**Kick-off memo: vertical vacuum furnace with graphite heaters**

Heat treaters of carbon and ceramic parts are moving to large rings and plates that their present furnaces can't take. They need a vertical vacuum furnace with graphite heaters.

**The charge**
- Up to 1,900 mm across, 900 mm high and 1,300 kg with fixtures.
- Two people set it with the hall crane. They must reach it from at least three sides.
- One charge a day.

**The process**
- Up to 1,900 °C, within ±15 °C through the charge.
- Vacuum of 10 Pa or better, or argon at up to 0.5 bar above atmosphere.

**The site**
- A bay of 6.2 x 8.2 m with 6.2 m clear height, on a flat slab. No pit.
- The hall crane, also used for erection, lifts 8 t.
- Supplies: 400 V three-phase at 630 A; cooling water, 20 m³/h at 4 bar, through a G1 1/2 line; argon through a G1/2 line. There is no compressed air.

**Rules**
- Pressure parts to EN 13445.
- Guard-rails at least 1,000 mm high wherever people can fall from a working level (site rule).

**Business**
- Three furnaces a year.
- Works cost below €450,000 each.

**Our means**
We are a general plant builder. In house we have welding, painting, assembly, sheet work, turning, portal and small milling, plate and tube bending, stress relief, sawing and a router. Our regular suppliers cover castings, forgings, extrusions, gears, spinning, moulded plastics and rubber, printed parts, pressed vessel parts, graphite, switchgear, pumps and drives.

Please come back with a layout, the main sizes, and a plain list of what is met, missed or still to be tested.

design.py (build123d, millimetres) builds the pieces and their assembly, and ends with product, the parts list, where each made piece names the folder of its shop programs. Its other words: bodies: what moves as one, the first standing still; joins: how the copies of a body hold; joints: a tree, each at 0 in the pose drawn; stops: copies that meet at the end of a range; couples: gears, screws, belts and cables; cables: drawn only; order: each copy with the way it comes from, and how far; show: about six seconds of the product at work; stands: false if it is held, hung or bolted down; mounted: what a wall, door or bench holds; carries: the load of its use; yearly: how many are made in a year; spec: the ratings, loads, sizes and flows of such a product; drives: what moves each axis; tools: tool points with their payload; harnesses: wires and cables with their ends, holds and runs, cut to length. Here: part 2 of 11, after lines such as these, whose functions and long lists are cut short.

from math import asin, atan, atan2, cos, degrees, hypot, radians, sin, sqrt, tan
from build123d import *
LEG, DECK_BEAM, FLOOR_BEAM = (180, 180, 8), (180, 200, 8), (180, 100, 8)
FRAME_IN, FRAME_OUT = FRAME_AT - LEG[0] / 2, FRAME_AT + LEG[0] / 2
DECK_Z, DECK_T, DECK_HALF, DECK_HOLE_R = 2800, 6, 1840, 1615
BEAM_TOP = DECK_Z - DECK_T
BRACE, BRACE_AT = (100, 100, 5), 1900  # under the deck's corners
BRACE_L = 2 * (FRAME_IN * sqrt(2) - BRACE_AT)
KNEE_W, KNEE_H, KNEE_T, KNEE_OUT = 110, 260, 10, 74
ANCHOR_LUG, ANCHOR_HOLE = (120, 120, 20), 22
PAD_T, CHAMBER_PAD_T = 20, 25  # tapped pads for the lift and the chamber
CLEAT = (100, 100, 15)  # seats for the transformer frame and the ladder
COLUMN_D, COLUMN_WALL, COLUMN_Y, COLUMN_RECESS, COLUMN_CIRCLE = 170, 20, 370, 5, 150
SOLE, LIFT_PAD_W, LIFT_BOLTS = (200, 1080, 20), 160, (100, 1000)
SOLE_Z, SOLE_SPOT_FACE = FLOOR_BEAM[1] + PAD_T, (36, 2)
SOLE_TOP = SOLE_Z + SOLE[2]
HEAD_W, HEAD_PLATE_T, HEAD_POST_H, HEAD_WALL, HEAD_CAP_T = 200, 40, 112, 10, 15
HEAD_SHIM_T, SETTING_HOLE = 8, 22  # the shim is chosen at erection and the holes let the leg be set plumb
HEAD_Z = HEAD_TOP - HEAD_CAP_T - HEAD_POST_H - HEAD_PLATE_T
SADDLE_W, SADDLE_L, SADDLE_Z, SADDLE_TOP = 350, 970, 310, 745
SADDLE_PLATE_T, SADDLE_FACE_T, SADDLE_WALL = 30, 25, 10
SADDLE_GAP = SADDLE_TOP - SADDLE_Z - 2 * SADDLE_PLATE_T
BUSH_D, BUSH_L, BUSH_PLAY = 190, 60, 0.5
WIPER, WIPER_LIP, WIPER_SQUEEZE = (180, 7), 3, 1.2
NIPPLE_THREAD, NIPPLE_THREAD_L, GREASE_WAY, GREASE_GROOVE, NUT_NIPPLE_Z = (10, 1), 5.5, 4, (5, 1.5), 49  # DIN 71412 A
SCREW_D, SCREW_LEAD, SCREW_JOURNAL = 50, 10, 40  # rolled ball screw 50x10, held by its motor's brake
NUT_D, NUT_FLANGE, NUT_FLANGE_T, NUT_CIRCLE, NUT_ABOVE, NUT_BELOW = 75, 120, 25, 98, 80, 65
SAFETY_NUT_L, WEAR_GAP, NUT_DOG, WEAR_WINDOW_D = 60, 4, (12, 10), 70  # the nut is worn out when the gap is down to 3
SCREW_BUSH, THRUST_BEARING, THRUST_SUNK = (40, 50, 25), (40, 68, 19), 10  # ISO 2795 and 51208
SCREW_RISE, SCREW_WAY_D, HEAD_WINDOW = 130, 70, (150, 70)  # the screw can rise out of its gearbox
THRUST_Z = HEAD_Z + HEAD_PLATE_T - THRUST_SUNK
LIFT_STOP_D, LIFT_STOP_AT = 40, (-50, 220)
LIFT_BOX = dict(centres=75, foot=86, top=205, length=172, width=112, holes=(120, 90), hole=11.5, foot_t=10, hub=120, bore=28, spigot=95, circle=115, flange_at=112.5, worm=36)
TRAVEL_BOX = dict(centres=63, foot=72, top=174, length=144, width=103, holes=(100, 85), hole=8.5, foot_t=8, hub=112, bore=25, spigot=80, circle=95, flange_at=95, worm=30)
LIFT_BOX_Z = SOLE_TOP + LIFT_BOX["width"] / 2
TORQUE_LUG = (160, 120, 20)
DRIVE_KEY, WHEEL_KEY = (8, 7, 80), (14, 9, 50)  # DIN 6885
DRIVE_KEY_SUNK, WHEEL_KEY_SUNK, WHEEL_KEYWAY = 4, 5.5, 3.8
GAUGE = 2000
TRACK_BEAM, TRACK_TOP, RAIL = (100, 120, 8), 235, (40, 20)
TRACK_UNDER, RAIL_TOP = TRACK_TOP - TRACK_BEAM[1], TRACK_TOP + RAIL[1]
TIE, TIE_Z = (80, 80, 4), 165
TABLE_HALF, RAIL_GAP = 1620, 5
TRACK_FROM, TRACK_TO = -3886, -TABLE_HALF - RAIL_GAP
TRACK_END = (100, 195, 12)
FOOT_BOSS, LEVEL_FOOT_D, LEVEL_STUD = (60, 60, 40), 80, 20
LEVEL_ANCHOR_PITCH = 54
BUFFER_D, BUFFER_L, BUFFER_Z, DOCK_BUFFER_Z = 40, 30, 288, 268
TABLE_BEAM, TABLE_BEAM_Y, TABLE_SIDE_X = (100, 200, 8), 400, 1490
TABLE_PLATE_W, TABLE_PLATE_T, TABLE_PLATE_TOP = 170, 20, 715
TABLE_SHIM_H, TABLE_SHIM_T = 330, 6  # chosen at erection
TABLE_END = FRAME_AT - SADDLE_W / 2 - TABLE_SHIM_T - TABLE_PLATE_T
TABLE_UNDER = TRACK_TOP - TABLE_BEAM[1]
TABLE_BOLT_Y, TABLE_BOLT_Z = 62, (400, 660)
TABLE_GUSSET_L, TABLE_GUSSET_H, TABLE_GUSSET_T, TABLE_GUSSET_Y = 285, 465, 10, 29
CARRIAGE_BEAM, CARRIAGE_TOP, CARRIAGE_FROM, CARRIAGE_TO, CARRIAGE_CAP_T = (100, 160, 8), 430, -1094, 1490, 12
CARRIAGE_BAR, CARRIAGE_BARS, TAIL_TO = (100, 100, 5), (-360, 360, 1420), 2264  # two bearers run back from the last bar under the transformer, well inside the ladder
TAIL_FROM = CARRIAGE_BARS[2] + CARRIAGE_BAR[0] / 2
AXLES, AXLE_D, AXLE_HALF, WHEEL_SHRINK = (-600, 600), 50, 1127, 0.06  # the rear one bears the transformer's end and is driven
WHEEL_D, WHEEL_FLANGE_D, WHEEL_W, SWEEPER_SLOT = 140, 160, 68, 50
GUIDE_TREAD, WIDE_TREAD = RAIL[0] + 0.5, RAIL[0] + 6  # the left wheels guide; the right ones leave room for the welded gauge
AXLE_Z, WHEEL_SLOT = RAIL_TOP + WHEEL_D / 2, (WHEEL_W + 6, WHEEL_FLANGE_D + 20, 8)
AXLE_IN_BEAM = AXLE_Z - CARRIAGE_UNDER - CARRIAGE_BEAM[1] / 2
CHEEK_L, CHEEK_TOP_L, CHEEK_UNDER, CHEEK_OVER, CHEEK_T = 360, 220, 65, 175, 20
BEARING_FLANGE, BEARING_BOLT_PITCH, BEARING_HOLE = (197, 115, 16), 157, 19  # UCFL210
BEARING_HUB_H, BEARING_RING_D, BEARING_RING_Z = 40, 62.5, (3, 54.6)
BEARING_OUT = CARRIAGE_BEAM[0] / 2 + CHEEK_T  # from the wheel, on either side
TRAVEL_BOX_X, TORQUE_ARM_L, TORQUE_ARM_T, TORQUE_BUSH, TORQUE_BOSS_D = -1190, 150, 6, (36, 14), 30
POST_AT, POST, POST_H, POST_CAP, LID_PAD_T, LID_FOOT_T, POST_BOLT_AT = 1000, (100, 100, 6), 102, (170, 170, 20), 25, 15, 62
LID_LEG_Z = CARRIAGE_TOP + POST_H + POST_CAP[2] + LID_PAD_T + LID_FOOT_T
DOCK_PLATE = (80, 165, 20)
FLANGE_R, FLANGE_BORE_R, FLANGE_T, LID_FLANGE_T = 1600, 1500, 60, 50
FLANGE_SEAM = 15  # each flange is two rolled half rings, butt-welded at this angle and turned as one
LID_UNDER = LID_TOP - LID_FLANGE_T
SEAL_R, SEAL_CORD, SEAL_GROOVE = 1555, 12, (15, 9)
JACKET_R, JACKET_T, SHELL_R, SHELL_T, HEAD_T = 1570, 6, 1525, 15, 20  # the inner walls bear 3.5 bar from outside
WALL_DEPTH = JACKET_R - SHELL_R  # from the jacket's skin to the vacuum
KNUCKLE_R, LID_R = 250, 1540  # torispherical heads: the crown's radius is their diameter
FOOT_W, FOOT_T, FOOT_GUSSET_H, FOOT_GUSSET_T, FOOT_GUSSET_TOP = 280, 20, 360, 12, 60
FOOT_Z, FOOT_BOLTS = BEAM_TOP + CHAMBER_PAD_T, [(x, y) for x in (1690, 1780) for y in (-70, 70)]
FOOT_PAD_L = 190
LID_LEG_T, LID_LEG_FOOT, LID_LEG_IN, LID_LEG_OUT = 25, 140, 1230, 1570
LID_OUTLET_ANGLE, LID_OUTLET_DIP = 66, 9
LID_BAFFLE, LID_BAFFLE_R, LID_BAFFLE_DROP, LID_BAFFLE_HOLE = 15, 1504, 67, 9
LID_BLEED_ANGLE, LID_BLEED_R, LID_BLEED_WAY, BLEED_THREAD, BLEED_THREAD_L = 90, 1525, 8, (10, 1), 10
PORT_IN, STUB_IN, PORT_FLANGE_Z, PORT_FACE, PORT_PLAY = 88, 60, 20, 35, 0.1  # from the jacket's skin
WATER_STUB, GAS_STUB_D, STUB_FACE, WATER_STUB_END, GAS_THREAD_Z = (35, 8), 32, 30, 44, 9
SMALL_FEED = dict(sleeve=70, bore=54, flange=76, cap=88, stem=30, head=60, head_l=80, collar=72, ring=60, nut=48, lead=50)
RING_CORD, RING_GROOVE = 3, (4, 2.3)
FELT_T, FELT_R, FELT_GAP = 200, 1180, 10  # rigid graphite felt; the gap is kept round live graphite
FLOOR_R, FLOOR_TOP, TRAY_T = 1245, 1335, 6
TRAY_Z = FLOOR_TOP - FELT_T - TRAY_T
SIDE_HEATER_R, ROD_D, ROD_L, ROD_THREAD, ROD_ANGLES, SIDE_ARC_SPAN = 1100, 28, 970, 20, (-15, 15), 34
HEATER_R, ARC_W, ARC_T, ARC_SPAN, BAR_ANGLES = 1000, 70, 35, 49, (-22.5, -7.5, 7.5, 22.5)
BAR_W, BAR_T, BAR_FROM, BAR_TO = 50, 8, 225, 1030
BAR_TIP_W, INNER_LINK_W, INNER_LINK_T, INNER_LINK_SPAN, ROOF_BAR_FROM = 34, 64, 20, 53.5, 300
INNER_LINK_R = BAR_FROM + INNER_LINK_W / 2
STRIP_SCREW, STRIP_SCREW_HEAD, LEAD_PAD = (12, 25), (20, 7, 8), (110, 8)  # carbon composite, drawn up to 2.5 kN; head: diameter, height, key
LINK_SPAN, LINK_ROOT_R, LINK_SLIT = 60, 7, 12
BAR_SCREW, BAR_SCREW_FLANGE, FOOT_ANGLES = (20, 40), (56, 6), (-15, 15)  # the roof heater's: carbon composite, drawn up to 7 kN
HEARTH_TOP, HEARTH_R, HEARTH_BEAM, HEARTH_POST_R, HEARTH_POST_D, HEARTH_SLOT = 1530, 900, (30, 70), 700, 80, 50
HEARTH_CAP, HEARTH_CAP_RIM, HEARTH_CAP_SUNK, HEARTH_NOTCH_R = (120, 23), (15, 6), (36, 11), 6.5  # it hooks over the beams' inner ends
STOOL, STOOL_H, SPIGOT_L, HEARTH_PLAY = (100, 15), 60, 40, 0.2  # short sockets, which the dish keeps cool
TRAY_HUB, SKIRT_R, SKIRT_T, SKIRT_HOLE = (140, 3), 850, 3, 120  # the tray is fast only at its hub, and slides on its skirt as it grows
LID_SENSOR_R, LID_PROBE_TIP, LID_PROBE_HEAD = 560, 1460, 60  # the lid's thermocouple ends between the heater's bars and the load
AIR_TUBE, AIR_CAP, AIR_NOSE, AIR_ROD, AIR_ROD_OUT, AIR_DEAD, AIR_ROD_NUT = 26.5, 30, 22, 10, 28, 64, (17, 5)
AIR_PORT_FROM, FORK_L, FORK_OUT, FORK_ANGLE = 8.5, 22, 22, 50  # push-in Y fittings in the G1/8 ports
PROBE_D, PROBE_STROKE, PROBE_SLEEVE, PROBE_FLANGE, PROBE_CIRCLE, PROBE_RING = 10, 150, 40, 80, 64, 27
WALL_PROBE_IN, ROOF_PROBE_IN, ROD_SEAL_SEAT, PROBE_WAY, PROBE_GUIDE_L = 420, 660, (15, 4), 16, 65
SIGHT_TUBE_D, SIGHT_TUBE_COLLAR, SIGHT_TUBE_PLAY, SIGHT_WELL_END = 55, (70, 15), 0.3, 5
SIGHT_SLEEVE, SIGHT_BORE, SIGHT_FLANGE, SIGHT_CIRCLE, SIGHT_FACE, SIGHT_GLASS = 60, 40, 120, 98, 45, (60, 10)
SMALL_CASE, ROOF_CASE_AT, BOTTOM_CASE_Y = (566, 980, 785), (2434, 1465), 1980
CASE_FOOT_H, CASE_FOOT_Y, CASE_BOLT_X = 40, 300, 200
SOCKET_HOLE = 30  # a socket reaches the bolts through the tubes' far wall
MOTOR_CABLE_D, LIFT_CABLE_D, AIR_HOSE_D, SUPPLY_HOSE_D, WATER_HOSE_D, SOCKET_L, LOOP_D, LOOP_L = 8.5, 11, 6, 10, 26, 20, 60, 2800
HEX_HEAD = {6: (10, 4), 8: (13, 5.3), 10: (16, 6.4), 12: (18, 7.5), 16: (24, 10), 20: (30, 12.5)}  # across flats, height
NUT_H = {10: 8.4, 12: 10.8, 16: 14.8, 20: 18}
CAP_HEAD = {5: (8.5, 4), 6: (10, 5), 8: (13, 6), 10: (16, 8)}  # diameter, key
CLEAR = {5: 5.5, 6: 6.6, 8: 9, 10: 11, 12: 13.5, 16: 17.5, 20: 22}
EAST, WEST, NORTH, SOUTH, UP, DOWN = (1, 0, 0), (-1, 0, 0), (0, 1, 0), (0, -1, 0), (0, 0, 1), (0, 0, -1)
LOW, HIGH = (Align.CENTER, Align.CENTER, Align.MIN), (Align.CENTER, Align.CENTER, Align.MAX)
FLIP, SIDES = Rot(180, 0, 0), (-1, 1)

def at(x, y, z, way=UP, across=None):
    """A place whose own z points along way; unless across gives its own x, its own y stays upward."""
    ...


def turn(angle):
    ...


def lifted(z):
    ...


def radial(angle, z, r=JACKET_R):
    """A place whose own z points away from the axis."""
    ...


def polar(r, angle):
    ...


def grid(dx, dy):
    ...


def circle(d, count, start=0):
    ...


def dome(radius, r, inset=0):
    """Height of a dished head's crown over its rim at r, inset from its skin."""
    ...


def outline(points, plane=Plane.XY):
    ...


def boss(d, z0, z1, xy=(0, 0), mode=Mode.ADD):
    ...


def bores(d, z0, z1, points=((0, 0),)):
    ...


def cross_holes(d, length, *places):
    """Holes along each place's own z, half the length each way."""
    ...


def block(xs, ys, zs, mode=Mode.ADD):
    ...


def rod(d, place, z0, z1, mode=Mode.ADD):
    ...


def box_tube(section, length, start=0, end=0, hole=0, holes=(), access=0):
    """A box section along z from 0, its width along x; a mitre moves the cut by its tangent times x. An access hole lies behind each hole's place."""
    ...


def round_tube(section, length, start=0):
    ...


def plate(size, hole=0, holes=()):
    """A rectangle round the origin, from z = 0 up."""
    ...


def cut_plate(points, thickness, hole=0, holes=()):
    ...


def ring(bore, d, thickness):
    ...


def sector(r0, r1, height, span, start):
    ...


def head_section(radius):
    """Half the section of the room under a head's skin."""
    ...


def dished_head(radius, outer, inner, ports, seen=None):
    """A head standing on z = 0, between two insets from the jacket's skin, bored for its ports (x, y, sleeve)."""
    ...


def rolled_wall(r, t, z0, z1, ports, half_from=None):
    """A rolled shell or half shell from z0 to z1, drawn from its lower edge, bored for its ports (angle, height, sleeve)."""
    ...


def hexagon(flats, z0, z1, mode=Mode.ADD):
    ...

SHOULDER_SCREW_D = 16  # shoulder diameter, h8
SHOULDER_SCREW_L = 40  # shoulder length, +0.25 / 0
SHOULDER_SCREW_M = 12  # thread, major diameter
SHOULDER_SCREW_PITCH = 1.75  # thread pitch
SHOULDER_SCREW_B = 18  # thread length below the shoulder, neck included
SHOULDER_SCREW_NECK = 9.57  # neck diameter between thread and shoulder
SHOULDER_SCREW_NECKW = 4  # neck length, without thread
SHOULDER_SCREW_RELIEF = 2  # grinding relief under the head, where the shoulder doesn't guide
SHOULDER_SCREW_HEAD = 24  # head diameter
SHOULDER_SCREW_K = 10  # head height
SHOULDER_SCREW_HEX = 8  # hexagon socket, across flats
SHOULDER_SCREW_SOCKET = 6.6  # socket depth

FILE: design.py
def make_shoulder_screw_screw():
    down = (Align.CENTER, Align.CENTER, Align.MAX)
    with BuildPart() as screw:
        with Locations((0, 0, SHOULDER_SCREW_L + SHOULDER_SCREW_K)):
            Cylinder(SHOULDER_SCREW_HEAD / 2, SHOULDER_SCREW_K, align=down)
        chamfer(screw.edges().group_by(Axis.Z)[-1], 0.04 * SHOULDER_SCREW_HEAD)
        with BuildSketch(Plane.XY.offset(SHOULDER_SCREW_L + SHOULDER_SCREW_K)):
            RegularPolygon(SHOULDER_SCREW_HEX / 2, 6, major_radius=False)
        extrude(amount=-SHOULDER_SCREW_SOCKET, mode=Mode.SUBTRACT)
        with Locations((0, 0, SHOULDER_SCREW_L)):
            Cylinder(0.47 * SHOULDER_SCREW_D, SHOULDER_SCREW_RELIEF, align=down)
        with Locations((0, 0, SHOULDER_SCREW_L - SHOULDER_SCREW_RELIEF)):
            Cylinder(SHOULDER_SCREW_D / 2, SHOULDER_SCREW_L - SHOULDER_SCREW_RELIEF, align=down)  # the ground shoulder
        chamfer(screw.edges().group_by(Axis.Z)[0], 0.03 * SHOULDER_SCREW_D)
        Cylinder(SHOULDER_SCREW_NECK / 2, SHOULDER_SCREW_NECKW, align=down)
        with Locations((0, 0, -SHOULDER_SCREW_NECKW)):
            Cylinder(SHOULDER_SCREW_M / 2, SHOULDER_SCREW_B - SHOULDER_SCREW_NECKW, align=down)  # the thread, at its major diameter
        chamfer(screw.edges().group_by(Axis.Z)[0], 0.6 * SHOULDER_SCREW_PITCH)
    return screw.part


def make_nut(d):
    with BuildPart() as piece:
        hexagon(HEX_HEAD[d][0], 0, NUT_H[d])
        bores(d, 0, NUT_H[d])
    return piece.part


def make_cap_screw(d, length):
    with BuildPart() as piece:
        boss(CAP_HEAD[d][0], 0, d)
        boss(d, -length, 0)
        with BuildSketch(Plane.XY.offset(d)):
            RegularPolygon(CAP_HEAD[d][1] / 2, 6, major_radius=False)
        extrude(amount=-0.55 * d, mode=Mode.SUBTRACT)
    return piece.part


def make_o_ring(bore, cord=RING_CORD):
    with BuildPart() as piece:
        Torus((bore + cord) / 2, cord / 2)
    return piece.part


def make_lock_nut(thread, d, height):
    with BuildPart() as piece:
        add(ring(thread, d, height))
        with PolarLocations(d / 2, 4):
            Box(5, 6, height, align=LOW, mode=Mode.SUBTRACT)  # spanner slots
    return piece.part


def keyway(size, place, mode=Mode.SUBTRACT):
    """A round-ended key or its seat: its length along the place's own y, its height up its own z."""
    w, h, length = size
    with BuildSketch(Plane(place)) as sketch:
        SlotOverall(length, w, rotation=90)
    extrude(sketch.sketch, amount=h, mode=mode)


def make_key(size):
    with BuildPart() as piece:
        keyway(size, Pos(), Mode.ADD)
    return piece.part


REED_SWITCH = at(0, -22, -50, SOUTH)


def air_mouth(stroke, port, side):
    """One of the two mouths of the fitting at a cylinder's nose (port 0) or rear (1)."""
    return at(0, FORK_OUT, (-AIR_PORT_FROM, AIR_PORT_FROM - AIR_DEAD - stroke)[port], (*polar(1, 90 - side * FORK_ANGLE), 0)) * lifted(FORK_L)


def make_air_cylinder(stroke):
    """The shoulder behind the nose lies on z = 0; the rod points to +z."""
    length = AIR_DEAD + stroke
    with BuildPart() as piece:
        boss(AIR_TUBE, -length, 0)
        boss(AIR_CAP, -17, 0)
        boss(AIR_CAP, -length, 17 - length)
        boss(AIR_NOSE, 0, AIR_NOSE)
        block((-8, 8), (-12, 12), (-length - 24, -length))  # rear eye
        cross_holes(8, 20, at(0, 0, -length - 12, EAST))
        with Locations(REED_SWITCH):
            Box(8, 30, 10, align=HIGH)
        for port in range(2):
            rod(14, at(0, 0, air_mouth(stroke, port, 1).position.Z, NORTH), AIR_CAP / 2 - 3, FORK_OUT + 6)
            for side in SIDES:
                rod(11, air_mouth(stroke, port, side), 2 - FORK_L, 0)
        bores(AIR_ROD + 0.1, -20, AIR_NOSE)
        bores(AIR_TUBE - 1.5, 20 - length, -20)
    return piece.part


def make_air_rod(stroke):
    with BuildPart() as piece:
        boss(AIR_ROD, -stroke - 30, AIR_ROD_OUT + 22)
        hexagon(AIR_ROD_NUT[0], AIR_ROD_OUT, AIR_ROD_OUT + AIR_ROD_NUT[1])  # lock nut
        boss(AIR_TUBE - 1.6, 20 - AIR_DEAD - stroke, -20 - stroke)  # piston
    return piece.part


def make_worm_housing(box):
    """The output axis is z; the worm runs along x at -y, toward its motor at +x; the feet look to +y."""
    side, worm = box["width"] / 2, at(0, -box["centres"], 0, EAST)
    xs, core = (-box["length"] / 2, box["length"] / 2), box["holes"][1] / 2 - 1.3 * box["hole"]
    with BuildPart() as piece:
        block(xs, (box["foot"] - box["top"], box["foot"]), (-core, core))
        for y in (box["foot"] - box["foot_t"], box["foot"] - box["top"]):
            block(xs, (y, y + box["foot_t"]), (-box["width"] / 2, box["width"] / 2))
        cross_holes(box["hole"], 2 * box["foot_t"], *[at(x, box["foot"], z, NORTH) for x, z in grid(*box["holes"])])
        boss(box["circle"] - 11, -side, side)
        for xy in circle(box["circle"], 4, 45):
            boss(20, -side, side, xy)
        boss(box["spigot"], -side - 3, side + 3)
        bores(8, -side, 14 - side, circle(box["circle"], 4, 45))
        rod(box["worm"] + 10, worm, 0, box["flange_at"])
        rod(box["circle"] + 25, worm, box["flange_at"] - 10, box["flange_at"])
        rod(box["worm"] + 0.4, worm, 6 + xs[0], box["flange_at"], Mode.SUBTRACT)
        bores(1.6 * box["bore"] + 0.2, -box["hub"], box["hub"])
        bores(2 * box["centres"] - box["worm"] + 4, -12.2, 12.2)
    return piece.part


def make_worm_wheel(box):
    with BuildPart() as piece:
        boss(1.6 * box["bore"], -box["hub"] / 2, box["hub"] / 2)
        boss(2 * box["centres"] - box["worm"] - 1, -12, 12)
        bores(box["bore"], -box["hub"], box["hub"])
        block((0, box["bore"] / 2 + 3.3), (-DRIVE_KEY[0] / 2, DRIVE_KEY[0] / 2), (-box["hub"], box["hub"]), Mode.SUBTRACT)
    return piece.part


def motor_socket(motor):
    """The mouth of the M23 socket on one side of the terminal box."""
    side, box = motor["socket"], motor["box"]
    return at(side * (box / 2 + SOCKET_L), motor["box_top"] - 25, -0.19 * motor["d"] - 12 - 0.6 * box, (side, 0, 0))


def make_motor_case(motor):
    """The flange's face lies on z = 0, the motor runs down to -z, the terminal box faces +y."""
    d, length = motor["d"], motor["length"]
    front, back = -0.19 * d - 12, 0.4 * d - length
    with BuildPart() as piece:
        with BuildSketch(Plane.XY.offset(front)):
            Circle(0.44 * d)
            with PolarLocations(0.45 * d, 24):
                Rectangle(0.09 * d, 4)  # fins
        extrude(amount=back - front)
        boss(motor["flange"], front, 0)
        boss(0.96 * d, front - 0.12 * d, front)
        block((-motor["box"] / 2, motor["box"] / 2), (0.4 * d, motor["box_top"]), (front - 1.1 * motor["box"], front - 0.1 * motor["box"]))
        rod(23, motor_socket(motor), -SOCKET_L, 0)
        boss(d, -length, back)  # fan cowl
        fillet(piece.edges().group_by(Axis.Z)[0], 0.08 * d)
        for k in (0.7, 0.5):
            add(lifted(-length) * ring(k * d - 10, k * d, 3), mode=Mode.SUBTRACT)  # grille
        bores(motor["shaft"] + 0.2, 20 - length, 0)
    return piece.part


def make_motor_rotor(motor, box):
    with BuildPart() as piece:
        boss(motor["shaft"], 20.2 - motor["length"], 1)
        boss(box["worm"], 0.2, box["flange_at"] + box["length"] / 2 - 6.2)
    return piece.part


# ---------------------------------------------------------------- main frame
def make_frame_leg():
    return box_tube(LEG, BEAM_TOP)


def make_deck_beam():
    return box_tube(DECK_BEAM, 2 * FRAME_IN)


def make_floor_beam():
    return box_tube(FLOOR_BEAM, 2 * FRAME_IN)


def make_deck_brace():
    return box_tube(BRACE, BRACE_L, -45, 45)


def make_frame_knee():
    return cut_plate([(0, 0), (0, -KNEE_H), (12, -KNEE_H), (KNEE_W, -12), (KNEE_W, 0)], KNEE_T)


def make_deck_plate():
    edge = FOOT_W / 2 + 1  # the chamber's pads stand between the quarters
    with BuildPart() as piece:
        block((edge, DECK_HALF), (edge, DECK_HALF), (0, DECK_T))
        bores(2 * DECK_HOLE_R, 0, DECK_T)
    return piece.part


def make_chamber_pad():
    return plate((FOOT_PAD_L, FOOT_W, CHAMBER_PAD_T), 16, [(x - FRAME_OUT + FOOT_PAD_L / 2, y) for x, y in FOOT_BOLTS])


def make_lift_pad():
    with BuildPart() as piece:
        add(plate((LIFT_PAD_W, SOLE[1], PAD_T), 16, grid(*LIFT_BOLTS)))
        bores(SCREW_WAY_D, 0, PAD_T)
    return piece.part


def make_anchor_lug():
    return plate(ANCHOR_LUG, ANCHOR_HOLE, [(0, 0)])


def make_frame_cleat():
    return plate(CLEAT, 12, [(0, 0)])


# ---------------------------------------------------------------- lift legs
COLUMNS, COLUMN_HOLES = [(0, side * COLUMN_Y) for side in SIDES], circle(COLUMN_CIRCLE, 2, 90)
COLUMN_SCREWS = [(x, y + side * COLUMN_Y) for side in SIDES for x, y in COLUMN_HOLES]
LIFT_STOPS = [(LIFT_STOP_AT[0], side * LIFT_STOP_AT[1]) for side in SIDES]
TABLE_BOLTS = [(side * TABLE_BOLT_Y, z) for side in SIDES for z in TABLE_BOLT_Z]
BUSH_NIPPLES = [at(0, side * SADDLE_L / 2, SADDLE_PLATE_T / 2, (0, side, 0)) for side in SIDES]
NUT_NIPPLE, GREASE_Z = at(NUT_D / 2, 0, NUT_NIPPLE_Z, EAST), BUSH_L - SADDLE_PLATE_T / 2
BOX_BOLTS = [(side * LIFT_BOX["holes"][0] / 2, LIFT_BOX_Z + LIFT_BOX["holes"][1] / 2) for side in SIDES]


def make_lift_sole():
    t = SOLE[2]
    with BuildPart() as piece:
        add(plate(SOLE, CLEAR[16], grid(*LIFT_BOLTS)))
        bores(SOLE_SPOT_FACE[0], t - SOLE_SPOT_FACE[1], t, grid(*LIFT_BOLTS))
        bores(COLUMN_D + 0.1, t - COLUMN_RECESS, t, COLUMNS)
        bores(CLEAR[10], 0, t, COLUMN_SCREWS)
        bores(18, 0, 10.5, COLUMN_SCREWS)
        bores(LIFT_BOX["spigot"] + 0.1, 0, t)
        bores(16, 0, t, LIFT_STOPS)
    return piece.part


def make_torque_lug():
    """It stands on the sole; the gearbox's foot is bolted to it."""
    return plate(TORQUE_LUG, 10, [(x, z - SOLE_TOP - TORQUE_LUG[1] / 2) for x, z in BOX_BOLTS])


def make_lift_column():
    length = HEAD_Z - SOLE_TOP + 2 * COLUMN_RECESS
    with BuildPart() as piece:
        add(ring(COLUMN_D - 2 * COLUMN_WALL, COLUMN_D, length))
        chamfer(piece.edges().filter_by(GeomType.CIRCLE).sort_by(SortBy.RADIUS)[-2:], 1.5)
        bores(10, 0, 30, COLUMN_HOLES)
        bores(10, length - 30, length, COLUMN_HOLES)
    return piece.part


def make_lift_stop():
    with BuildPart() as piece:
        hexagon(LIFT_STOP_D, 0, SADDLE_Z - SOLE_TOP)
        boss(16, -18, 0)
    return piece.part


def saddle_plate():
    with BuildPart() as piece:
        add(plate((SADDLE_W, SADDLE_L, SADDLE_PLATE_T), BUSH_D, COLUMNS))
        for place in BUSH_NIPPLES:
            rod(NIPPLE_THREAD[0], place, COLUMN_Y - SADDLE_L / 2, 0, Mode.SUBTRACT)
    return piece.part


def make_saddle_floor():
    with BuildPart() as piece:
        add(saddle_plate())
        bores(NUT_FLANGE + 10, 0, SADDLE_PLATE_T)
    return piece.part


def make_saddle_roof():
    with BuildPart() as piece:
        add(saddle_plate())
        bores(NUT_D + 0.2, 0, SADDLE_PLATE_T)
        bores(CLEAR[10], 0, SADDLE_PLATE_T, circle(NUT_CIRCLE, 4, 45))
    return piece.part


def make_saddle_face():
    """A feeler gauge reaches the gap between the two nuts through its window."""
    middle = (SADDLE_Z + SADDLE_TOP) / 2
    with BuildPart() as piece:
        add(plate((SADDLE_L, SADDLE_GAP, SADDLE_FACE_T), 16, [(side * TABLE_BEAM_Y + y, z - middle) for side in SIDES for y, z in TABLE_BOLTS]))
        bores(WEAR_WINDOW_D, 0, SADDLE_FACE_T, [(0, SADDLE_GAP / 2 - NUT_BELOW)])
    return piece.part


def make_saddle_back():
    return plate((SADDLE_L, SADDLE_GAP, SADDLE_WALL))


def make_saddle_end():
    w = SADDLE_W - SADDLE_FACE_T - SADDLE_WALL
    return plate((w, SADDLE_GAP, SADDLE_WALL), 25, [(w / 2 - 45, SADDLE_GAP / 2 - 30)])  # for a sling's hook


def make_column_bush():
    """Grease comes in from +y, to a groove round the column."""
    wide, deep = GREASE_GROOVE
    with BuildPart() as piece:
        add(ring(COLUMN_D + BUSH_PLAY, BUSH_D + 0.1, BUSH_L))  # pressed in, its bore closes by 0.1
        chamfer(piece.edges().filter_by(GeomType.CIRCLE), 1)
        bores(WIPER[0], BUSH_L - WIPER[1], BUSH_L)
        bores(COLUMN_D + 2 * deep, GREASE_Z - wide / 2, GREASE_Z + wide / 2)
        cross_holes(GREASE_WAY, 2 * (BUSH_D - COLUMN_D), at(0, BUSH_D / 2, GREASE_Z, NORTH))
    return piece.part


def make_column_wiper():
    """Its steel case is pressed into the bush's outer end; its lip bears on the column."""
    r, (d, h) = COLUMN_D / 2, WIPER
    with BuildPart() as piece:
        section = [(r + 1, 0), (d / 2 + 0.04, 0), (d / 2 + 0.04, h), (r + 3, h), (r + 1, h + WIPER_LIP), (r - WIPER_SQUEEZE / 2, h + WIPER_LIP), (r + 1, h - 2)]
        revolve(outline(section, Plane.XZ), axis=Axis.Z)
    return piece.part


def make_grease_nipple():
    with BuildPart() as piece:
        boss(NIPPLE_THREAD[0], -NIPPLE_THREAD_L, 0)
        hexagon(11, 0, 3)
        revolve(outline([(0, 3), (3, 3), (2.5, 4.5), (2.5, 6), (3.25, 7), (3.25, 8), (1.5, 10.5), (0, 10.5)], Plane.XZ), axis=Axis.Z)
        bores(2.5, -NIPPLE_THREAD_L, 8)
    return piece.part


def make_lift_screw():
    """Drawn from its lower end; the thread is plain. It only hangs: turned on after the saddle has landed, it rises in its bush and gearbox."""
    hub, neck = LIFT_BOX["hub"] + 2, HEAD_Z - SCREW_RISE - SOLE_TOP
    with BuildPart() as piece:
        boss(LIFT_BOX["bore"], 0, hub)
        boss(SCREW_D, hub, neck - 15)
        boss(SCREW_D - 2, neck - 15, neck)
        boss(SCREW_JOURNAL, neck, THRUST_Z + THRUST_BEARING[2] + 18 - SOLE_TOP)
        keyway(DRIVE_KEY, at(LIFT_BOX["bore"] / 2 - DRIVE_KEY_SUNK, 0, LIFT_BOX_Z - SOLE_TOP, EAST))
    return piece.part


def make_lift_nut():
    with BuildPart() as piece:
        boss(NUT_D, -NUT_BELOW, NUT_ABOVE)
        boss(NUT_FLANGE, -NUT_FLANGE_T, 0)
        bores(SCREW_D, -NUT_BELOW, NUT_ABOVE)
        bores(10, -NUT_FLANGE_T, 0, circle(NUT_CIRCLE, 4, 45))
        rod(NIPPLE_THREAD[0], NUT_NIPPLE, -NIPPLE_THREAD_L - 2, 0, Mode.SUBTRACT)
        rod(GREASE_WAY, NUT_NIPPLE, -NUT_D / 2, 0, Mode.SUBTRACT)
        block((-NUT_DOG[0] / 2, NUT_DOG[0] / 2), (-NUT_D, NUT_D), (-NUT_BELOW, NUT_DOG[1] + WEAR_GAP + 1 - NUT_BELOW), Mode.SUBTRACT)
    return piece.part


def make_safety_nut():
    """It runs unloaded under the lift nut, led by two dogs, and catches the saddle if that nut loses its balls."""
    top = -NUT_BELOW - WEAR_GAP
    with BuildPart() as piece:
        boss(NUT_D, top - SAFETY_NUT_L, NUT_DOG[1] - NUT_BELOW)
        for side in SIDES:
            block((side * NUT_DOG[0] / 2, side * NUT_D), (-NUT_D, NUT_D), (top, 0), Mode.SUBTRACT)
        bores(SCREW_D, top - SAFETY_NUT_L, 0)
    return piece.part


def make_lift_head_plate():
    t = HEAD_PLATE_T
    with BuildPart() as piece:
        with BuildSketch():
            SlotCenterToCenter(2 * COLUMN_Y, HEAD_W, rotation=90)
        extrude(amount=t)
        bores(COLUMN_D + 0.1, 0, COLUMN_RECESS, COLUMNS)
        bores(CLEAR[10], 0, t, COLUMN_SCREWS)
        bores(SCREW_BUSH[1], 0, t)
        bores(THRUST_BEARING[1] + 1, t - THRUST_SUNK, t)
    return piece.part


def make_lift_head_post():
    return round_tube((HEAD_W, HEAD_WALL), HEAD_POST_H)


def make_lift_head_web():
    """The thrust bearing is greased, and its lock nut worked, through the window."""
    gap = sqrt((HEAD_W / 2) ** 2 - (HEAD_W / 2 - 2 * HEAD_WALL) ** 2)
    with BuildPart() as piece:
        with BuildSketch():
            Rectangle(2 * (COLUMN_Y - gap), HEAD_POST_H)
            SlotOverall(*HEAD_WINDOW, mode=Mode.SUBTRACT)
        extrude(amount=HEAD_WALL)
    return piece.part


def make_lift_head_cap():
    with BuildPart() as piece:
        with BuildSketch():
            RectangleRounded(HEAD_W, SOLE[1], 40)
        extrude(amount=HEAD_CAP_T)
        bores(SETTING_HOLE, 0, HEAD_CAP_T, grid(*LIFT_BOLTS))
        bores(COLUMN_D + 4, 0, HEAD_CAP_T, COLUMNS)
        bores(140, 0, HEAD_CAP_T)
    return piece.part


def make_head_shim():
    with BuildPart() as piece:
        add(plate((LIFT_PAD_W, SOLE[1], HEAD_SHIM_T), SETTING_HOLE, grid(*LIFT_BOLTS)))
        bores(SCREW_WAY_D, 0, HEAD_SHIM_T)
    return piece.part


def make_screw_bush():
    bore, d, length = SCREW_BUSH
    return ring(bore + 0.08, d + 0.08, length)


def make_thrust_bearing_seat():
    """The housing washer with the caged balls on it."""
    bore, d, h = THRUST_BEARING
    with BuildPart() as piece:
        add(ring(bore + 2, d, 6.5))
        add(ring(bore + 6, d - 6, h - 6.5))
    return piece.part


def make_thrust_bearing_washer():
    return ring(THRUST_BEARING[0], THRUST_BEARING[1] - 0.2, 6.5)


# ---------------------------------------------------------------- lift table and track
def make_table_beam():
    return box_tube(TABLE_BEAM, 2 * TABLE_END)


def make_table_plate():
    h = TABLE_PLATE_TOP - TABLE_UNDER
    return plate((TABLE_PLATE_W, h, TABLE_PLATE_T), CLEAR[16], [(y, z - TABLE_UNDER - h / 2) for y, z in TABLE_BOLTS])


def make_table_shim():
    return plate((TABLE_PLATE_W, TABLE_SHIM_H, TABLE_SHIM_T), CLEAR[16], [(y, z - sum(TABLE_BOLT_Z) / 2) for y, z in TABLE_BOLTS])


def make_table_gusset():
    return cut_plate([(0, 0), (TABLE_GUSSET_L, 0), (TABLE_GUSSET_L, 15), (30, TABLE_GUSSET_H), (0, TABLE_GUSSET_H)], TABLE_GUSSET_T)


def make_table_arm():
    return box_tube(TRACK_BEAM, TABLE_HALF - TABLE_BEAM_Y - TABLE_BEAM[0] / 2)


def make_table_bridge():
    return box_tube(TRACK_BEAM, 2 * TABLE_BEAM_Y - TABLE_BEAM[0])


def make_table_side():
    return box_tube(TIE, 2 * TABLE_BEAM_Y - TABLE_BEAM[0])


def make_table_rail():
    return plate((*RAIL, 2 * TABLE_HALF))


def make_tie():
    return box_tube(TIE, GAUGE - TRACK_BEAM[0])


def make_track_beam():
    return box_tube(TRACK_BEAM, TRACK_TO - TRACK_FROM)


def make_track_rail():
    return plate((*RAIL, TRACK_TO - TRACK_FROM))


def make_track_end():
    return plate(TRACK_END, 8, [(0, BUFFER_Z - TRACK_UNDER - TRACK_END[1] / 2)])


DOCK_POST_Z = TIE_Z + (DOCK_PLATE[1] - TIE[1]) / 2


def make_dock_plate():
    """One on the table carries the buffer, and one on the carriage meets it."""
    return plate(DOCK_PLATE, 8, [(0, DOCK_BUFFER_Z - DOCK_POST_Z)])


def make_foot_boss():
    return plate(FOOT_BOSS, LEVEL_STUD, [(0, 0)])


def make_levelling_foot():
    with BuildPart() as piece:
        revolve(outline([(0, 0), (LEVEL_FOOT_D / 2, 0), (LEVEL_FOOT_D / 2, 8), (18, 18), (0, 18)], Plane.XZ), axis=Axis.Z)
        bores(CLEAR[8], 0, 18, circle(LEVEL_ANCHOR_PITCH, 2))
        hexagon(30, 18, 32)
        hexagon(30, TRACK_UNDER - FOOT_BOSS[2] - 16, TRACK_UNDER - FOOT_BOSS[2])  # lock nut
        boss(LEVEL_STUD, 18, TRACK_UNDER - 8)
    return piece.part


def make_buffer():
    with BuildPart() as piece:
        boss(BUFFER_D, 0, BUFFER_L)
        fillet(piece.edges().group_by(Axis.Z)[-1], 4)
        boss(8, -12, 0)
    return piece.part


# ---------------------------------------------------------------- carriage
AXLE_SLOT = AXLE_D + 10


def make_carriage_beam():
    """Slotted for the wheels and axles, which go in from below; the cheeks bridge the slots."""
    w, h, wall = CARRIAGE_BEAM
    with BuildPart() as piece:
        add(box_tube(CARRIAGE_BEAM, CARRIAGE_TO - CARRIAGE_FROM))
        for y in AXLES:
            z = y - CARRIAGE_FROM
            with BuildSketch(Plane(at(0, -h / 2, z, NORTH))):
                RectangleRounded(*WHEEL_SLOT)
            extrude(amount=wall + 1, mode=Mode.SUBTRACT)
            cross_holes(AXLE_SLOT, 2 * w, at(0, AXLE_IN_BEAM, z, EAST))
            block((-w, w), (-h, AXLE_IN_BEAM), (z - AXLE_SLOT / 2, z + AXLE_SLOT / 2), Mode.SUBTRACT)
    return piece.part


def make_carriage_cap():
    """It closes the beam's end and reaches down round the rail, as sweeper and keeper."""
    w, low = CARRIAGE_BEAM[0] / 2, TRACK_TOP + 4 - CARRIAGE_TOP
    slot, crown = SWEEPER_SLOT / 2, RAIL_TOP + 3 - CARRIAGE_TOP
    return cut_plate([(-w, 0), (-w, low), (-slot, low), (-slot, crown), (slot, crown), (slot, low), (w, low), (w, 0)], CARRIAGE_CAP_T)


def make_carriage_bar():
    return box_tube(CARRIAGE_BAR, GAUGE - CARRIAGE_BEAM[0])


def make_carriage_bearer():
    bolts = [at(0, 0, BOTTOM_CASE_Y + side * CASE_BOLT_X - TAIL_FROM, NORTH) for side in SIDES]
    return box_tube(CARRIAGE_BAR, TAIL_TO - TAIL_FROM, hole=CLEAR[12], holes=bolts, access=SOCKET_HOLE)


BEARING_BOLTS = [(side * BEARING_BOLT_PITCH / 2, 0) for side in SIDES]


def make_wheel_cheek():
    """One on either side of each wheel carries a bearing; drawn round the axle."""
    d, half = AXLE_SLOT + 6, [(CHEEK_L / 2, -CHEEK_UNDER), (CHEEK_L / 2, CARRIAGE_TOP - AXLE_Z), (CHEEK_TOP_L / 2, CHEEK_OVER)]
    with BuildPart() as piece:
        add(cut_plate(half + [(-x, y) for x, y in half[::-1]], CHEEK_T, 16, BEARING_BOLTS))
        bores(d, 0, CHEEK_T)
        block((-d / 2, d / 2), (-CHEEK_UNDER, 0), (0, CHEEK_T), Mode.SUBTRACT)
    return piece.part


def make_carriage_post():
    return box_tube(POST, POST_H)


POST_BOLTS = [(side * POST_BOLT_AT, -side * POST_BOLT_AT) for side in SIDES]


def make_post_cap():
    return plate(POST_CAP, 12, POST_BOLTS)


def make_lid_pad():
    """It lets the lid settle flat on the chamber; the foot slides on its shoulder screws."""
    return plate((*POST_CAP[:2], LID_PAD_T), 18, POST_BOLTS)


TORQUE_EYE = Pos(0, TORQUE_ARM_L, -(TRAVEL_BOX["width"] + TORQUE_ARM_T + TORQUE_BUSH[1]) / 2)
TORQUE_BOSS_L = TORQUE_EYE.position.Z - TRAVEL_BOX_X - GAUGE / 2 - BEARING_OUT


def make_travel_gearbox():
    """It rides on the axle; its torque arm ends in a rubber bush."""
    face, hub, eye = -TRAVEL_BOX["width"] / 2, TRAVEL_BOX["circle"] + 20, TORQUE_BUSH[0]
    with BuildPart() as piece:
        boss(hub, face - TORQUE_ARM_T, face)
        add(lifted(face - TORQUE_ARM_T) * cut_plate([(-0.45 * hub, 0), (0.45 * hub, 0), (0.45 * eye, TORQUE_ARM_L), (-0.45 * eye, TORQUE_ARM_L)], TORQUE_ARM_T))
        bores(TRAVEL_BOX["spigot"], face - TORQUE_ARM_T, face)
        rod(eye, TORQUE_EYE, 0, TORQUE_BUSH[1])
        rod(CLEAR[10], TORQUE_EYE, 0, TORQUE_BUSH[1], Mode.SUBTRACT)
        add(make_worm_housing(TRAVEL_BOX))
    return piece.part


def make_torque_boss():
    with BuildPart() as piece:
        boss(TORQUE_BOSS_D, -TORQUE_BOSS_L, 0)
        bores(10, -18, 0)
    return piece.part


def axle(driven):
    with BuildPart() as piece:
        boss(AXLE_D + 0.02, -AXLE_HALF, AXLE_HALF)
        if driven:
            boss(TRAVEL_BOX["bore"], TRAVEL_BOX_X - TRAVEL_BOX["hub"] / 2 + 2, -AXLE_HALF)
        chamfer(piece.edges().filter_by(GeomType.CIRCLE).group_by(Axis.Z)[0] + piece.edges().filter_by(GeomType.CIRCLE).group_by(Axis.Z)[-1], 1)
        if driven:
            keyway(DRIVE_KEY, at(TRAVEL_BOX["bore"] / 2 - DRIVE_KEY_SUNK, 0, TRAVEL_BOX_X, EAST))
            for side in SIDES:
                keyway(WHEEL_KEY, at(AXLE_D / 2 - WHEEL_KEY_SUNK, 0, side * GAUGE / 2, EAST))
    return piece.part


def make_idle_axle():
    return axle(False)


def make_drive_axle():
    return axle(True)


def wheel(tread):
    """It is warmed to pass the outer bearing's seat, and shrinks onto the axle."""
    half = [((AXLE_D - WHEEL_SHRINK) / 2, WHEEL_W / 2), (WHEEL_FLANGE_D / 2, WHEEL_W / 2), (WHEEL_FLANGE_D / 2, tread / 2 + 2), (WHEEL_D / 2, tread / 2)]
    with BuildPart() as piece:
        revolve(outline(half + [(r, -z) for r, z in reversed(half)], Plane.XZ), axis=Axis.Z)
        block((0, AXLE_D / 2 + WHEEL_KEYWAY), (-WHEEL_KEY[0] / 2, WHEEL_KEY[0] / 2), (-WHEEL_W, WHEEL_W), Mode.SUBTRACT)
    return piece.part


def make_guide_wheel():
    return wheel(GUIDE_TREAD)


def make_wide_wheel():
    return wheel(WIDE_TREAD)


def make_axle_bearing_housing():
    length, w, t = BEARING_FLANGE
    ear = (length - BEARING_BOLT_PITCH) / 2
    flank = 90 - degrees(asin((w - 2 * ear) / BEARING_BOLT_PITCH))
    quarter = [Vector(BEARING_BOLT_PITCH / 2, 0) + polar(ear, flank), Vector(polar(w / 2, flank))]
    half = [(p.X, p.Y) for p in quarter] + [(-p.X, p.Y) for p in quarter[::-1]]
    with BuildPart() as piece:
        with BuildSketch():
            Polygon(*half, *[(-x, -y) for x, y in half], align=None)
            Circle(w / 2)
            with Locations(*BEARING_BOLTS):
                Circle(ear)
        extrude(amount=t)
        with Locations((0, 0, t)):
            Cone(w / 2 - 2, w / 2 - 6, BEARING_HUB_H - t, align=LOW)
        rod(6, at(0, 0, 30, NORTH), 50, 64)  # grease nipple
        bores(BEARING_RING_D + 0.1, 0, BEARING_HUB_H)
        bores(BEARING_HOLE, 0, t, BEARING_BOLTS)
    return piece.part

def make_axle_bearing_ring():
    with BuildPart() as piece:
        boss(BEARING_RING_D, *BEARING_RING_Z)
        bores(AXLE_D, *BEARING_RING_Z)
    return piece.part


# ---------------------------------------------------------------- lid
LID_FEEDS = circle(2 * HEATER_R, 6)
HEARTH_POSTS = circle(2 * HEARTH_POST_R, 6, 30)
LID_FEED_Z = LID_UNDER - dome(LID_R, HEATER_R)
STOOL_Z = LID_UNDER - dome(LID_R, HEARTH_POST_R, WALL_DEPTH) + 0.5
MIDDLE_STOOL_Z = LID_UNDER - dome(LID_R, STOOL[0] / 2, WALL_DEPTH)
TRAY_HUB_Z, SKIRT_Z = LID_UNDER - dome(LID_R, TRAY_HUB[0] / 2, WALL_DEPTH), LID_UNDER - dome(LID_R, SKIRT_R + SKIRT_T, WALL_DEPTH)
LID_SIGHT, LID_PROBE, LID_SENSOR_Z = (LID_SENSOR_R, 0), polar(LID_SENSOR_R, 15), LID_UNDER - dome(LID_R, LID_SENSOR_R)
LID_BLEED = radial(LID_BLEED_ANGLE, LID_FLANGE_T / 2, FLANGE_R)
LID_WATER = [at(0, 0, -dome(LID_R, 0), DOWN), radial(LID_OUTLET_ANGLE, 0, LID_R - KNUCKLE_R) * Rot(LID_OUTLET_DIP, 0, 0) * lifted(KNUCKLE_R)]  # from the flange's underside


def flange_half(section):
    with BuildPart() as piece:
        revolve(outline(section, Plane.XZ.rotated((0, 0, FLANGE_SEAM))), axis=Axis.Z, revolution_arc=180)
    return piece.part


def make_lid_flange():
    (wide, deep), bore, t = SEAL_GROOVE, LID_R - WALL_DEPTH, LID_FLANGE_T
    groove = [(SEAL_R + wide / 2, t), (SEAL_R + wide / 2, t - deep), (SEAL_R - wide / 2, t - deep), (SEAL_R - wide / 2, t)]
    with BuildPart() as piece:
        add(flange_half([(bore, 0), (FLANGE_R, 0), (FLANGE_R, t - 3), (FLANGE_R - 3, t), *groove, (bore + 3, t), (bore, t - 3)]))
        rod(BLEED_THREAD[0], LID_BLEED, -BLEED_THREAD_L, 0, Mode.SUBTRACT)
        rod(LID_BLEED_WAY, LID_BLEED, LID_BLEED_R - FLANGE_R - LID_BLEED_WAY / 2, 0, Mode.SUBTRACT)
        bores(LID_BLEED_WAY - 2, 0, t / 2, [polar(LID_BLEED_R, LID_BLEED_ANGLE)])
    return piece.part


def make_bleed_screw():
    with BuildPart() as piece:
        boss(BLEED_THREAD[0], 2 - BLEED_THREAD_L, 0)
        hexagon(12, 0, 5)
        boss(8, 5, 10)
    return piece.part


def make_lid_baffle():
    with BuildPart() as piece:
        add(ring(2 * LID_BAFFLE_R, 2 * (LID_BAFFLE_R + LID_BAFFLE), LID_BAFFLE))
        bores(LID_BAFFLE_HOLE, 0, LID_BAFFLE, circle(2 * LID_BAFFLE_R + LID_BAFFLE, 6, LID_OUTLET_ANGLE + 30))
    return piece.part


LID_PORTS = [(*xy, SMALL_FEED["sleeve"]) for xy in LID_FEEDS] + [(*LID_SIGHT, SIGHT_SLEEVE), (LID_PROBE[0], -LID_PROBE[1], GAS_STUB_D)]  # the lid's heads are drawn crown up


def make_lid_dish():
    return dished_head(LID_R, WALL_DEPTH - HEAD_T, WALL_DEPTH, LID_PORTS, WALL_DEPTH)


def make_lid_jacket():
    with BuildPart() as piece:
        add(dished_head(LID_R, 0, JACKET_T, LID_PORTS, 0))
        cross_holes(WATER_STUB[0] + PORT_PLAY, 4 * JACKET_T, *[FLIP * place for place in LID_WATER])
    return piece.part


def make_lid_leg():
    """An upright web, cut to the jacket, that bears on the flange; x is the radius, y the height under the flange."""
    r, low = POST_AT * sqrt(2), LID_LEG_Z - LID_UNDER
    with BuildPart() as piece:
        with BuildSketch():
            Polygon((r - LID_LEG_FOOT / 2, low), (r + LID_LEG_FOOT / 2, low), (LID_LEG_OUT, 0), (LID_LEG_IN, 0), (LID_LEG_IN, low + 300), align=None)
            add(FLIP * head_section(LID_R), mode=Mode.SUBTRACT)
        extrude(amount=LID_LEG_T / 2, both=True)
    return piece.part


def make_lid_foot():
    return plate((*POST_CAP[:2], LID_FOOT_T), CLEAR[16], POST_BOLTS)


def make_hearth_stool():
    return round_tube(STOOL, STOOL_H, degrees(asin(HEARTH_POST_R / (2 * LID_R - WALL_DEPTH))))


def make_middle_stool():
    return round_tube(STOOL, STOOL_H)


def make_tray_hub():
    return round_tube(TRAY_HUB, TRAY_Z - TRAY_HUB_Z)


def make_tray_skirt():
    """The room inside it is pumped through its holes."""
    return rolled_wall(SKIRT_R, SKIRT_T, SKIRT_Z, TRAY_Z, [(angle, (SKIRT_Z + TRAY_Z) / 2, SKIRT_HOLE) for angle in range(15, 360, 30)])


def floor_disc(thickness, post_hole, lead_hole, sight_hole, probe_hole):
    with BuildPart() as piece:
        boss(2 * FLOOR_R, 0, thickness)
        bores(post_hole, 0, thickness, HEARTH_POSTS + [(0, 0)])
        bores(lead_hole, 0, thickness, LID_FEEDS)
        bores(sight_hole, 0, thickness, [LID_SIGHT])
        bores(probe_hole, 0, thickness, [LID_PROBE])
    return piece.part


def make_floor_tray():
    return floor_disc(TRAY_T, HEARTH_POST_D + 4 * FELT_GAP, SMALL_FEED["lead"] + 4 * FELT_GAP, SIGHT_TUBE_D + 2 * FELT_GAP, 3 * PROBE_D)


def make_floor_felt():
    return floor_disc(FELT_T, HEARTH_POST_D + 2, SMALL_FEED["lead"] + 2 * FELT_GAP, SIGHT_TUBE_D, PROBE_WAY)


def hearth_post(stool_z, slot):
    seat = HEARTH_TOP - HEARTH_BEAM[1] - stool_z - STOOL_H
    with BuildPart() as piece:
        boss(HEARTH_POST_D, 0, seat + slot)
        boss(STOOL[0] - 2 * STOOL[1] - 0.5, -SPIGOT_L, 0)
        if slot:
            block((-HEARTH_POST_D, HEARTH_POST_D), (-HEARTH_BEAM[0] / 2 - HEARTH_PLAY, HEARTH_BEAM[0] / 2 + HEARTH_PLAY), (seat, seat + slot), Mode.SUBTRACT)
    return piece.part


def make_hearth_post():
    return hearth_post(STOOL_Z, HEARTH_SLOT)


def make_middle_post():
    top = HEARTH_TOP - HEARTH_BEAM[1] - MIDDLE_STOOL_Z - STOOL_H
    with BuildPart() as piece:
        add(hearth_post(MIDDLE_STOOL_Z, 0))
        bores(16, top - 40, top)
    return piece.part


def make_hearth_beam():
    """Six meet over the middle post, where the cap's rim lies in their notches; x is the radius, y the height."""
    (t, h), (d, cap), (rim, drop) = HEARTH_BEAM, HEARTH_CAP, HEARTH_CAP_RIM
    start, inner, outer, floor = round(t / 2 / tan(radians(30))) + 1, d / 2 - rim - 3, d / 2 + 1, h - cap - drop - HEARTH_NOTCH_R - 0.5
    with BuildPart() as piece:
        with BuildSketch() as sketch:
            Polygon((start, 0), (HEARTH_R, 0), (HEARTH_R, h), (outer, h), (outer, floor), (inner, floor), (inner, h - cap), (start, h - cap), align=None)
            fillet(sketch.vertices().group_by(Axis.Y)[1], HEARTH_NOTCH_R)
        extrude(amount=t)
    return piece.part


def make_hearth_cap():
    """It holds the beams down against a load at their tips; its screw is sunk below the hearth."""
    (d, h), (rim, drop), (pocket, sunk) = HEARTH_CAP, HEARTH_CAP_RIM, HEARTH_CAP_SUNK
    with BuildPart() as piece:
        boss(d, -drop, h)
        bores(d - 2 * rim, -drop, 0)
        bores(pocket, h - sunk, h)
        bores(CLEAR[16], 0, h)
    return piece.part


# ---------------------------------------------------------------- heaters
def heater_arc(r, span, hole, angles, lead=True):
    with BuildPart() as piece:
        add(sector(r - ARC_W / 2, r + ARC_W / 2, ARC_T, span, -span / 2))
        if lead:
            bores(CLEAR[16], 0, ARC_T, [(r, 0)])
        bores(hole, 0, ARC_T, [polar(r, angle) for angle in angles])
    return piece.part


def make_bottom_arc():
    """A raised pad takes the lead's bolt; four strips are screwed down beside it."""
    length, h = LEAD_PAD
    with BuildPart() as piece:
        add(sector(HEATER_R - ARC_W / 2, HEATER_R + ARC_W / 2, ARC_T + h, ARC_SPAN, -ARC_SPAN / 2))
        for side in SIDES:
            block((0, 2 * HEATER_R), (side * length / 2, side * HEATER_R), (ARC_T, ARC_T + h), Mode.SUBTRACT)
        bores(CLEAR[16], 0, ARC_T + h, [(HEATER_R, 0)])
        bores(STRIP_SCREW[0], 0, ARC_T, [polar(HEATER_R, angle) for angle in BAR_ANGLES])
    return piece.part


def make_roof_arc():
    return heater_arc(HEATER_R, ARC_SPAN, BAR_SCREW[0], FOOT_ANGLES)


def make_upper_side_arc():
    return heater_arc(SIDE_HEATER_R, SIDE_ARC_SPAN, ROD_THREAD + 0.5, ROD_ANGLES)


def make_lower_side_arc():
    return heater_arc(SIDE_HEATER_R, SIDE_ARC_SPAN, ROD_THREAD, ROD_ANGLES, False)


def make_heater_strip():
    """It lies along x, its outer end on an arc and its tip on a link."""
    half = [(BAR_FROM, BAR_TIP_W / 2), (BAR_FROM + INNER_LINK_W, BAR_W / 2), (BAR_TO, BAR_W / 2)]
    return cut_plate([(x, -y) for x, y in half] + half[::-1], BAR_T, CLEAR[STRIP_SCREW[0]], [(INNER_LINK_R, 0), (HEATER_R, 0)])


def make_heater_link():
    """It hangs under the tips of four strips, and moves toward the axis as they grow."""
    with BuildPart() as piece:
        add(sector(BAR_FROM, BAR_FROM + INNER_LINK_W, INNER_LINK_T, INNER_LINK_SPAN, -INNER_LINK_SPAN / 2))
        bores(STRIP_SCREW[0], 0, INNER_LINK_T, [polar(INNER_LINK_R, angle) for angle in BAR_ANGLES])
    return piece.part


def bar_link(r, w, first, last):
    """A band, w wide from the radius r, from the far edge of one bar to that of another."""
    with BuildSketch() as sketch:
        Circle(r + w)
        Circle(r, mode=Mode.SUBTRACT)
        for side, angle in zip(SIDES, (first, last)):
            split(bisect_by=Plane(turn(angle) * at(0, side * BAR_W / 2, 0, (0, -side, 0))))
    return sketch.sketch


def make_heater_sector():
    """Of the roof heater: two hairpins, one inside the other, cut from one plate. Its two feet are clamped to two arcs; each hairpin grows freely toward the axis."""
    roots = (ROOF_BAR_FROM + BAR_W, ROOF_BAR_FROM + 2 * BAR_W + LINK_SLIT)
    foot = HEATER_R - ARC_W / 2
    with BuildPart() as piece:
        with BuildSketch() as sketch:
            for root, angle in zip(roots, BAR_ANGLES[:1:-1]):
                add(bar_link(root - BAR_W, BAR_W, -angle, angle))
                with PolarLocations(root - BAR_W / 2, 2, -angle, 2 * angle, endpoint=True):
                    Rectangle(HEATER_R - root + BAR_W / 2, BAR_W, align=(Align.MIN, Align.CENTER))
            for bars in (BAR_ANGLES[:2], BAR_ANGLES[2:]):
                add(bar_link(foot, BAR_TO - foot, *bars))
            for r, low, high in ((roots[0], 0, BAR_ANGLES[3]), (roots[1], 0, BAR_ANGLES[2]), (foot, *BAR_ANGLES[2:])):
                fillet(sketch.vertices().filter_by(lambda v: abs(hypot(v.X, v.Y) - r) < 0.01 and low < abs(degrees(atan2(v.Y, v.X))) < high), LINK_ROOT_R)
        extrude(amount=BAR_T)
        bores(CLEAR[BAR_SCREW[0]], 0, BAR_T, [polar(HEATER_R, angle) for angle in FOOT_ANGLES])
    return piece.part


def make_strip_screw():
    (d, length), (head, h, key) = STRIP_SCREW, STRIP_SCREW_HEAD
    with BuildPart() as piece:
        boss(head, 0, h)
        boss(d, -length, 0)
        hexagon(key, h - 4.5, h, Mode.SUBTRACT)
    return piece.part


def make_bar_screw():
    (d, length), (flange, t) = BAR_SCREW, BAR_SCREW_FLANGE
    with BuildPart() as piece:
        boss(flange, 0, t)
        hexagon(HEX_HEAD[d][0], t, t + HEX_HEAD[d][1])
        boss(d, -length, 0)
    return piece.part


def make_heater_rod():
    end = ARC_T + NUT_H[ROD_THREAD] + 3
    with BuildPart() as piece:
        boss(ROD_D, 0, ROD_L)
        boss(ROD_THREAD, 3 - ARC_T, ROD_L + end)
    return piece.part
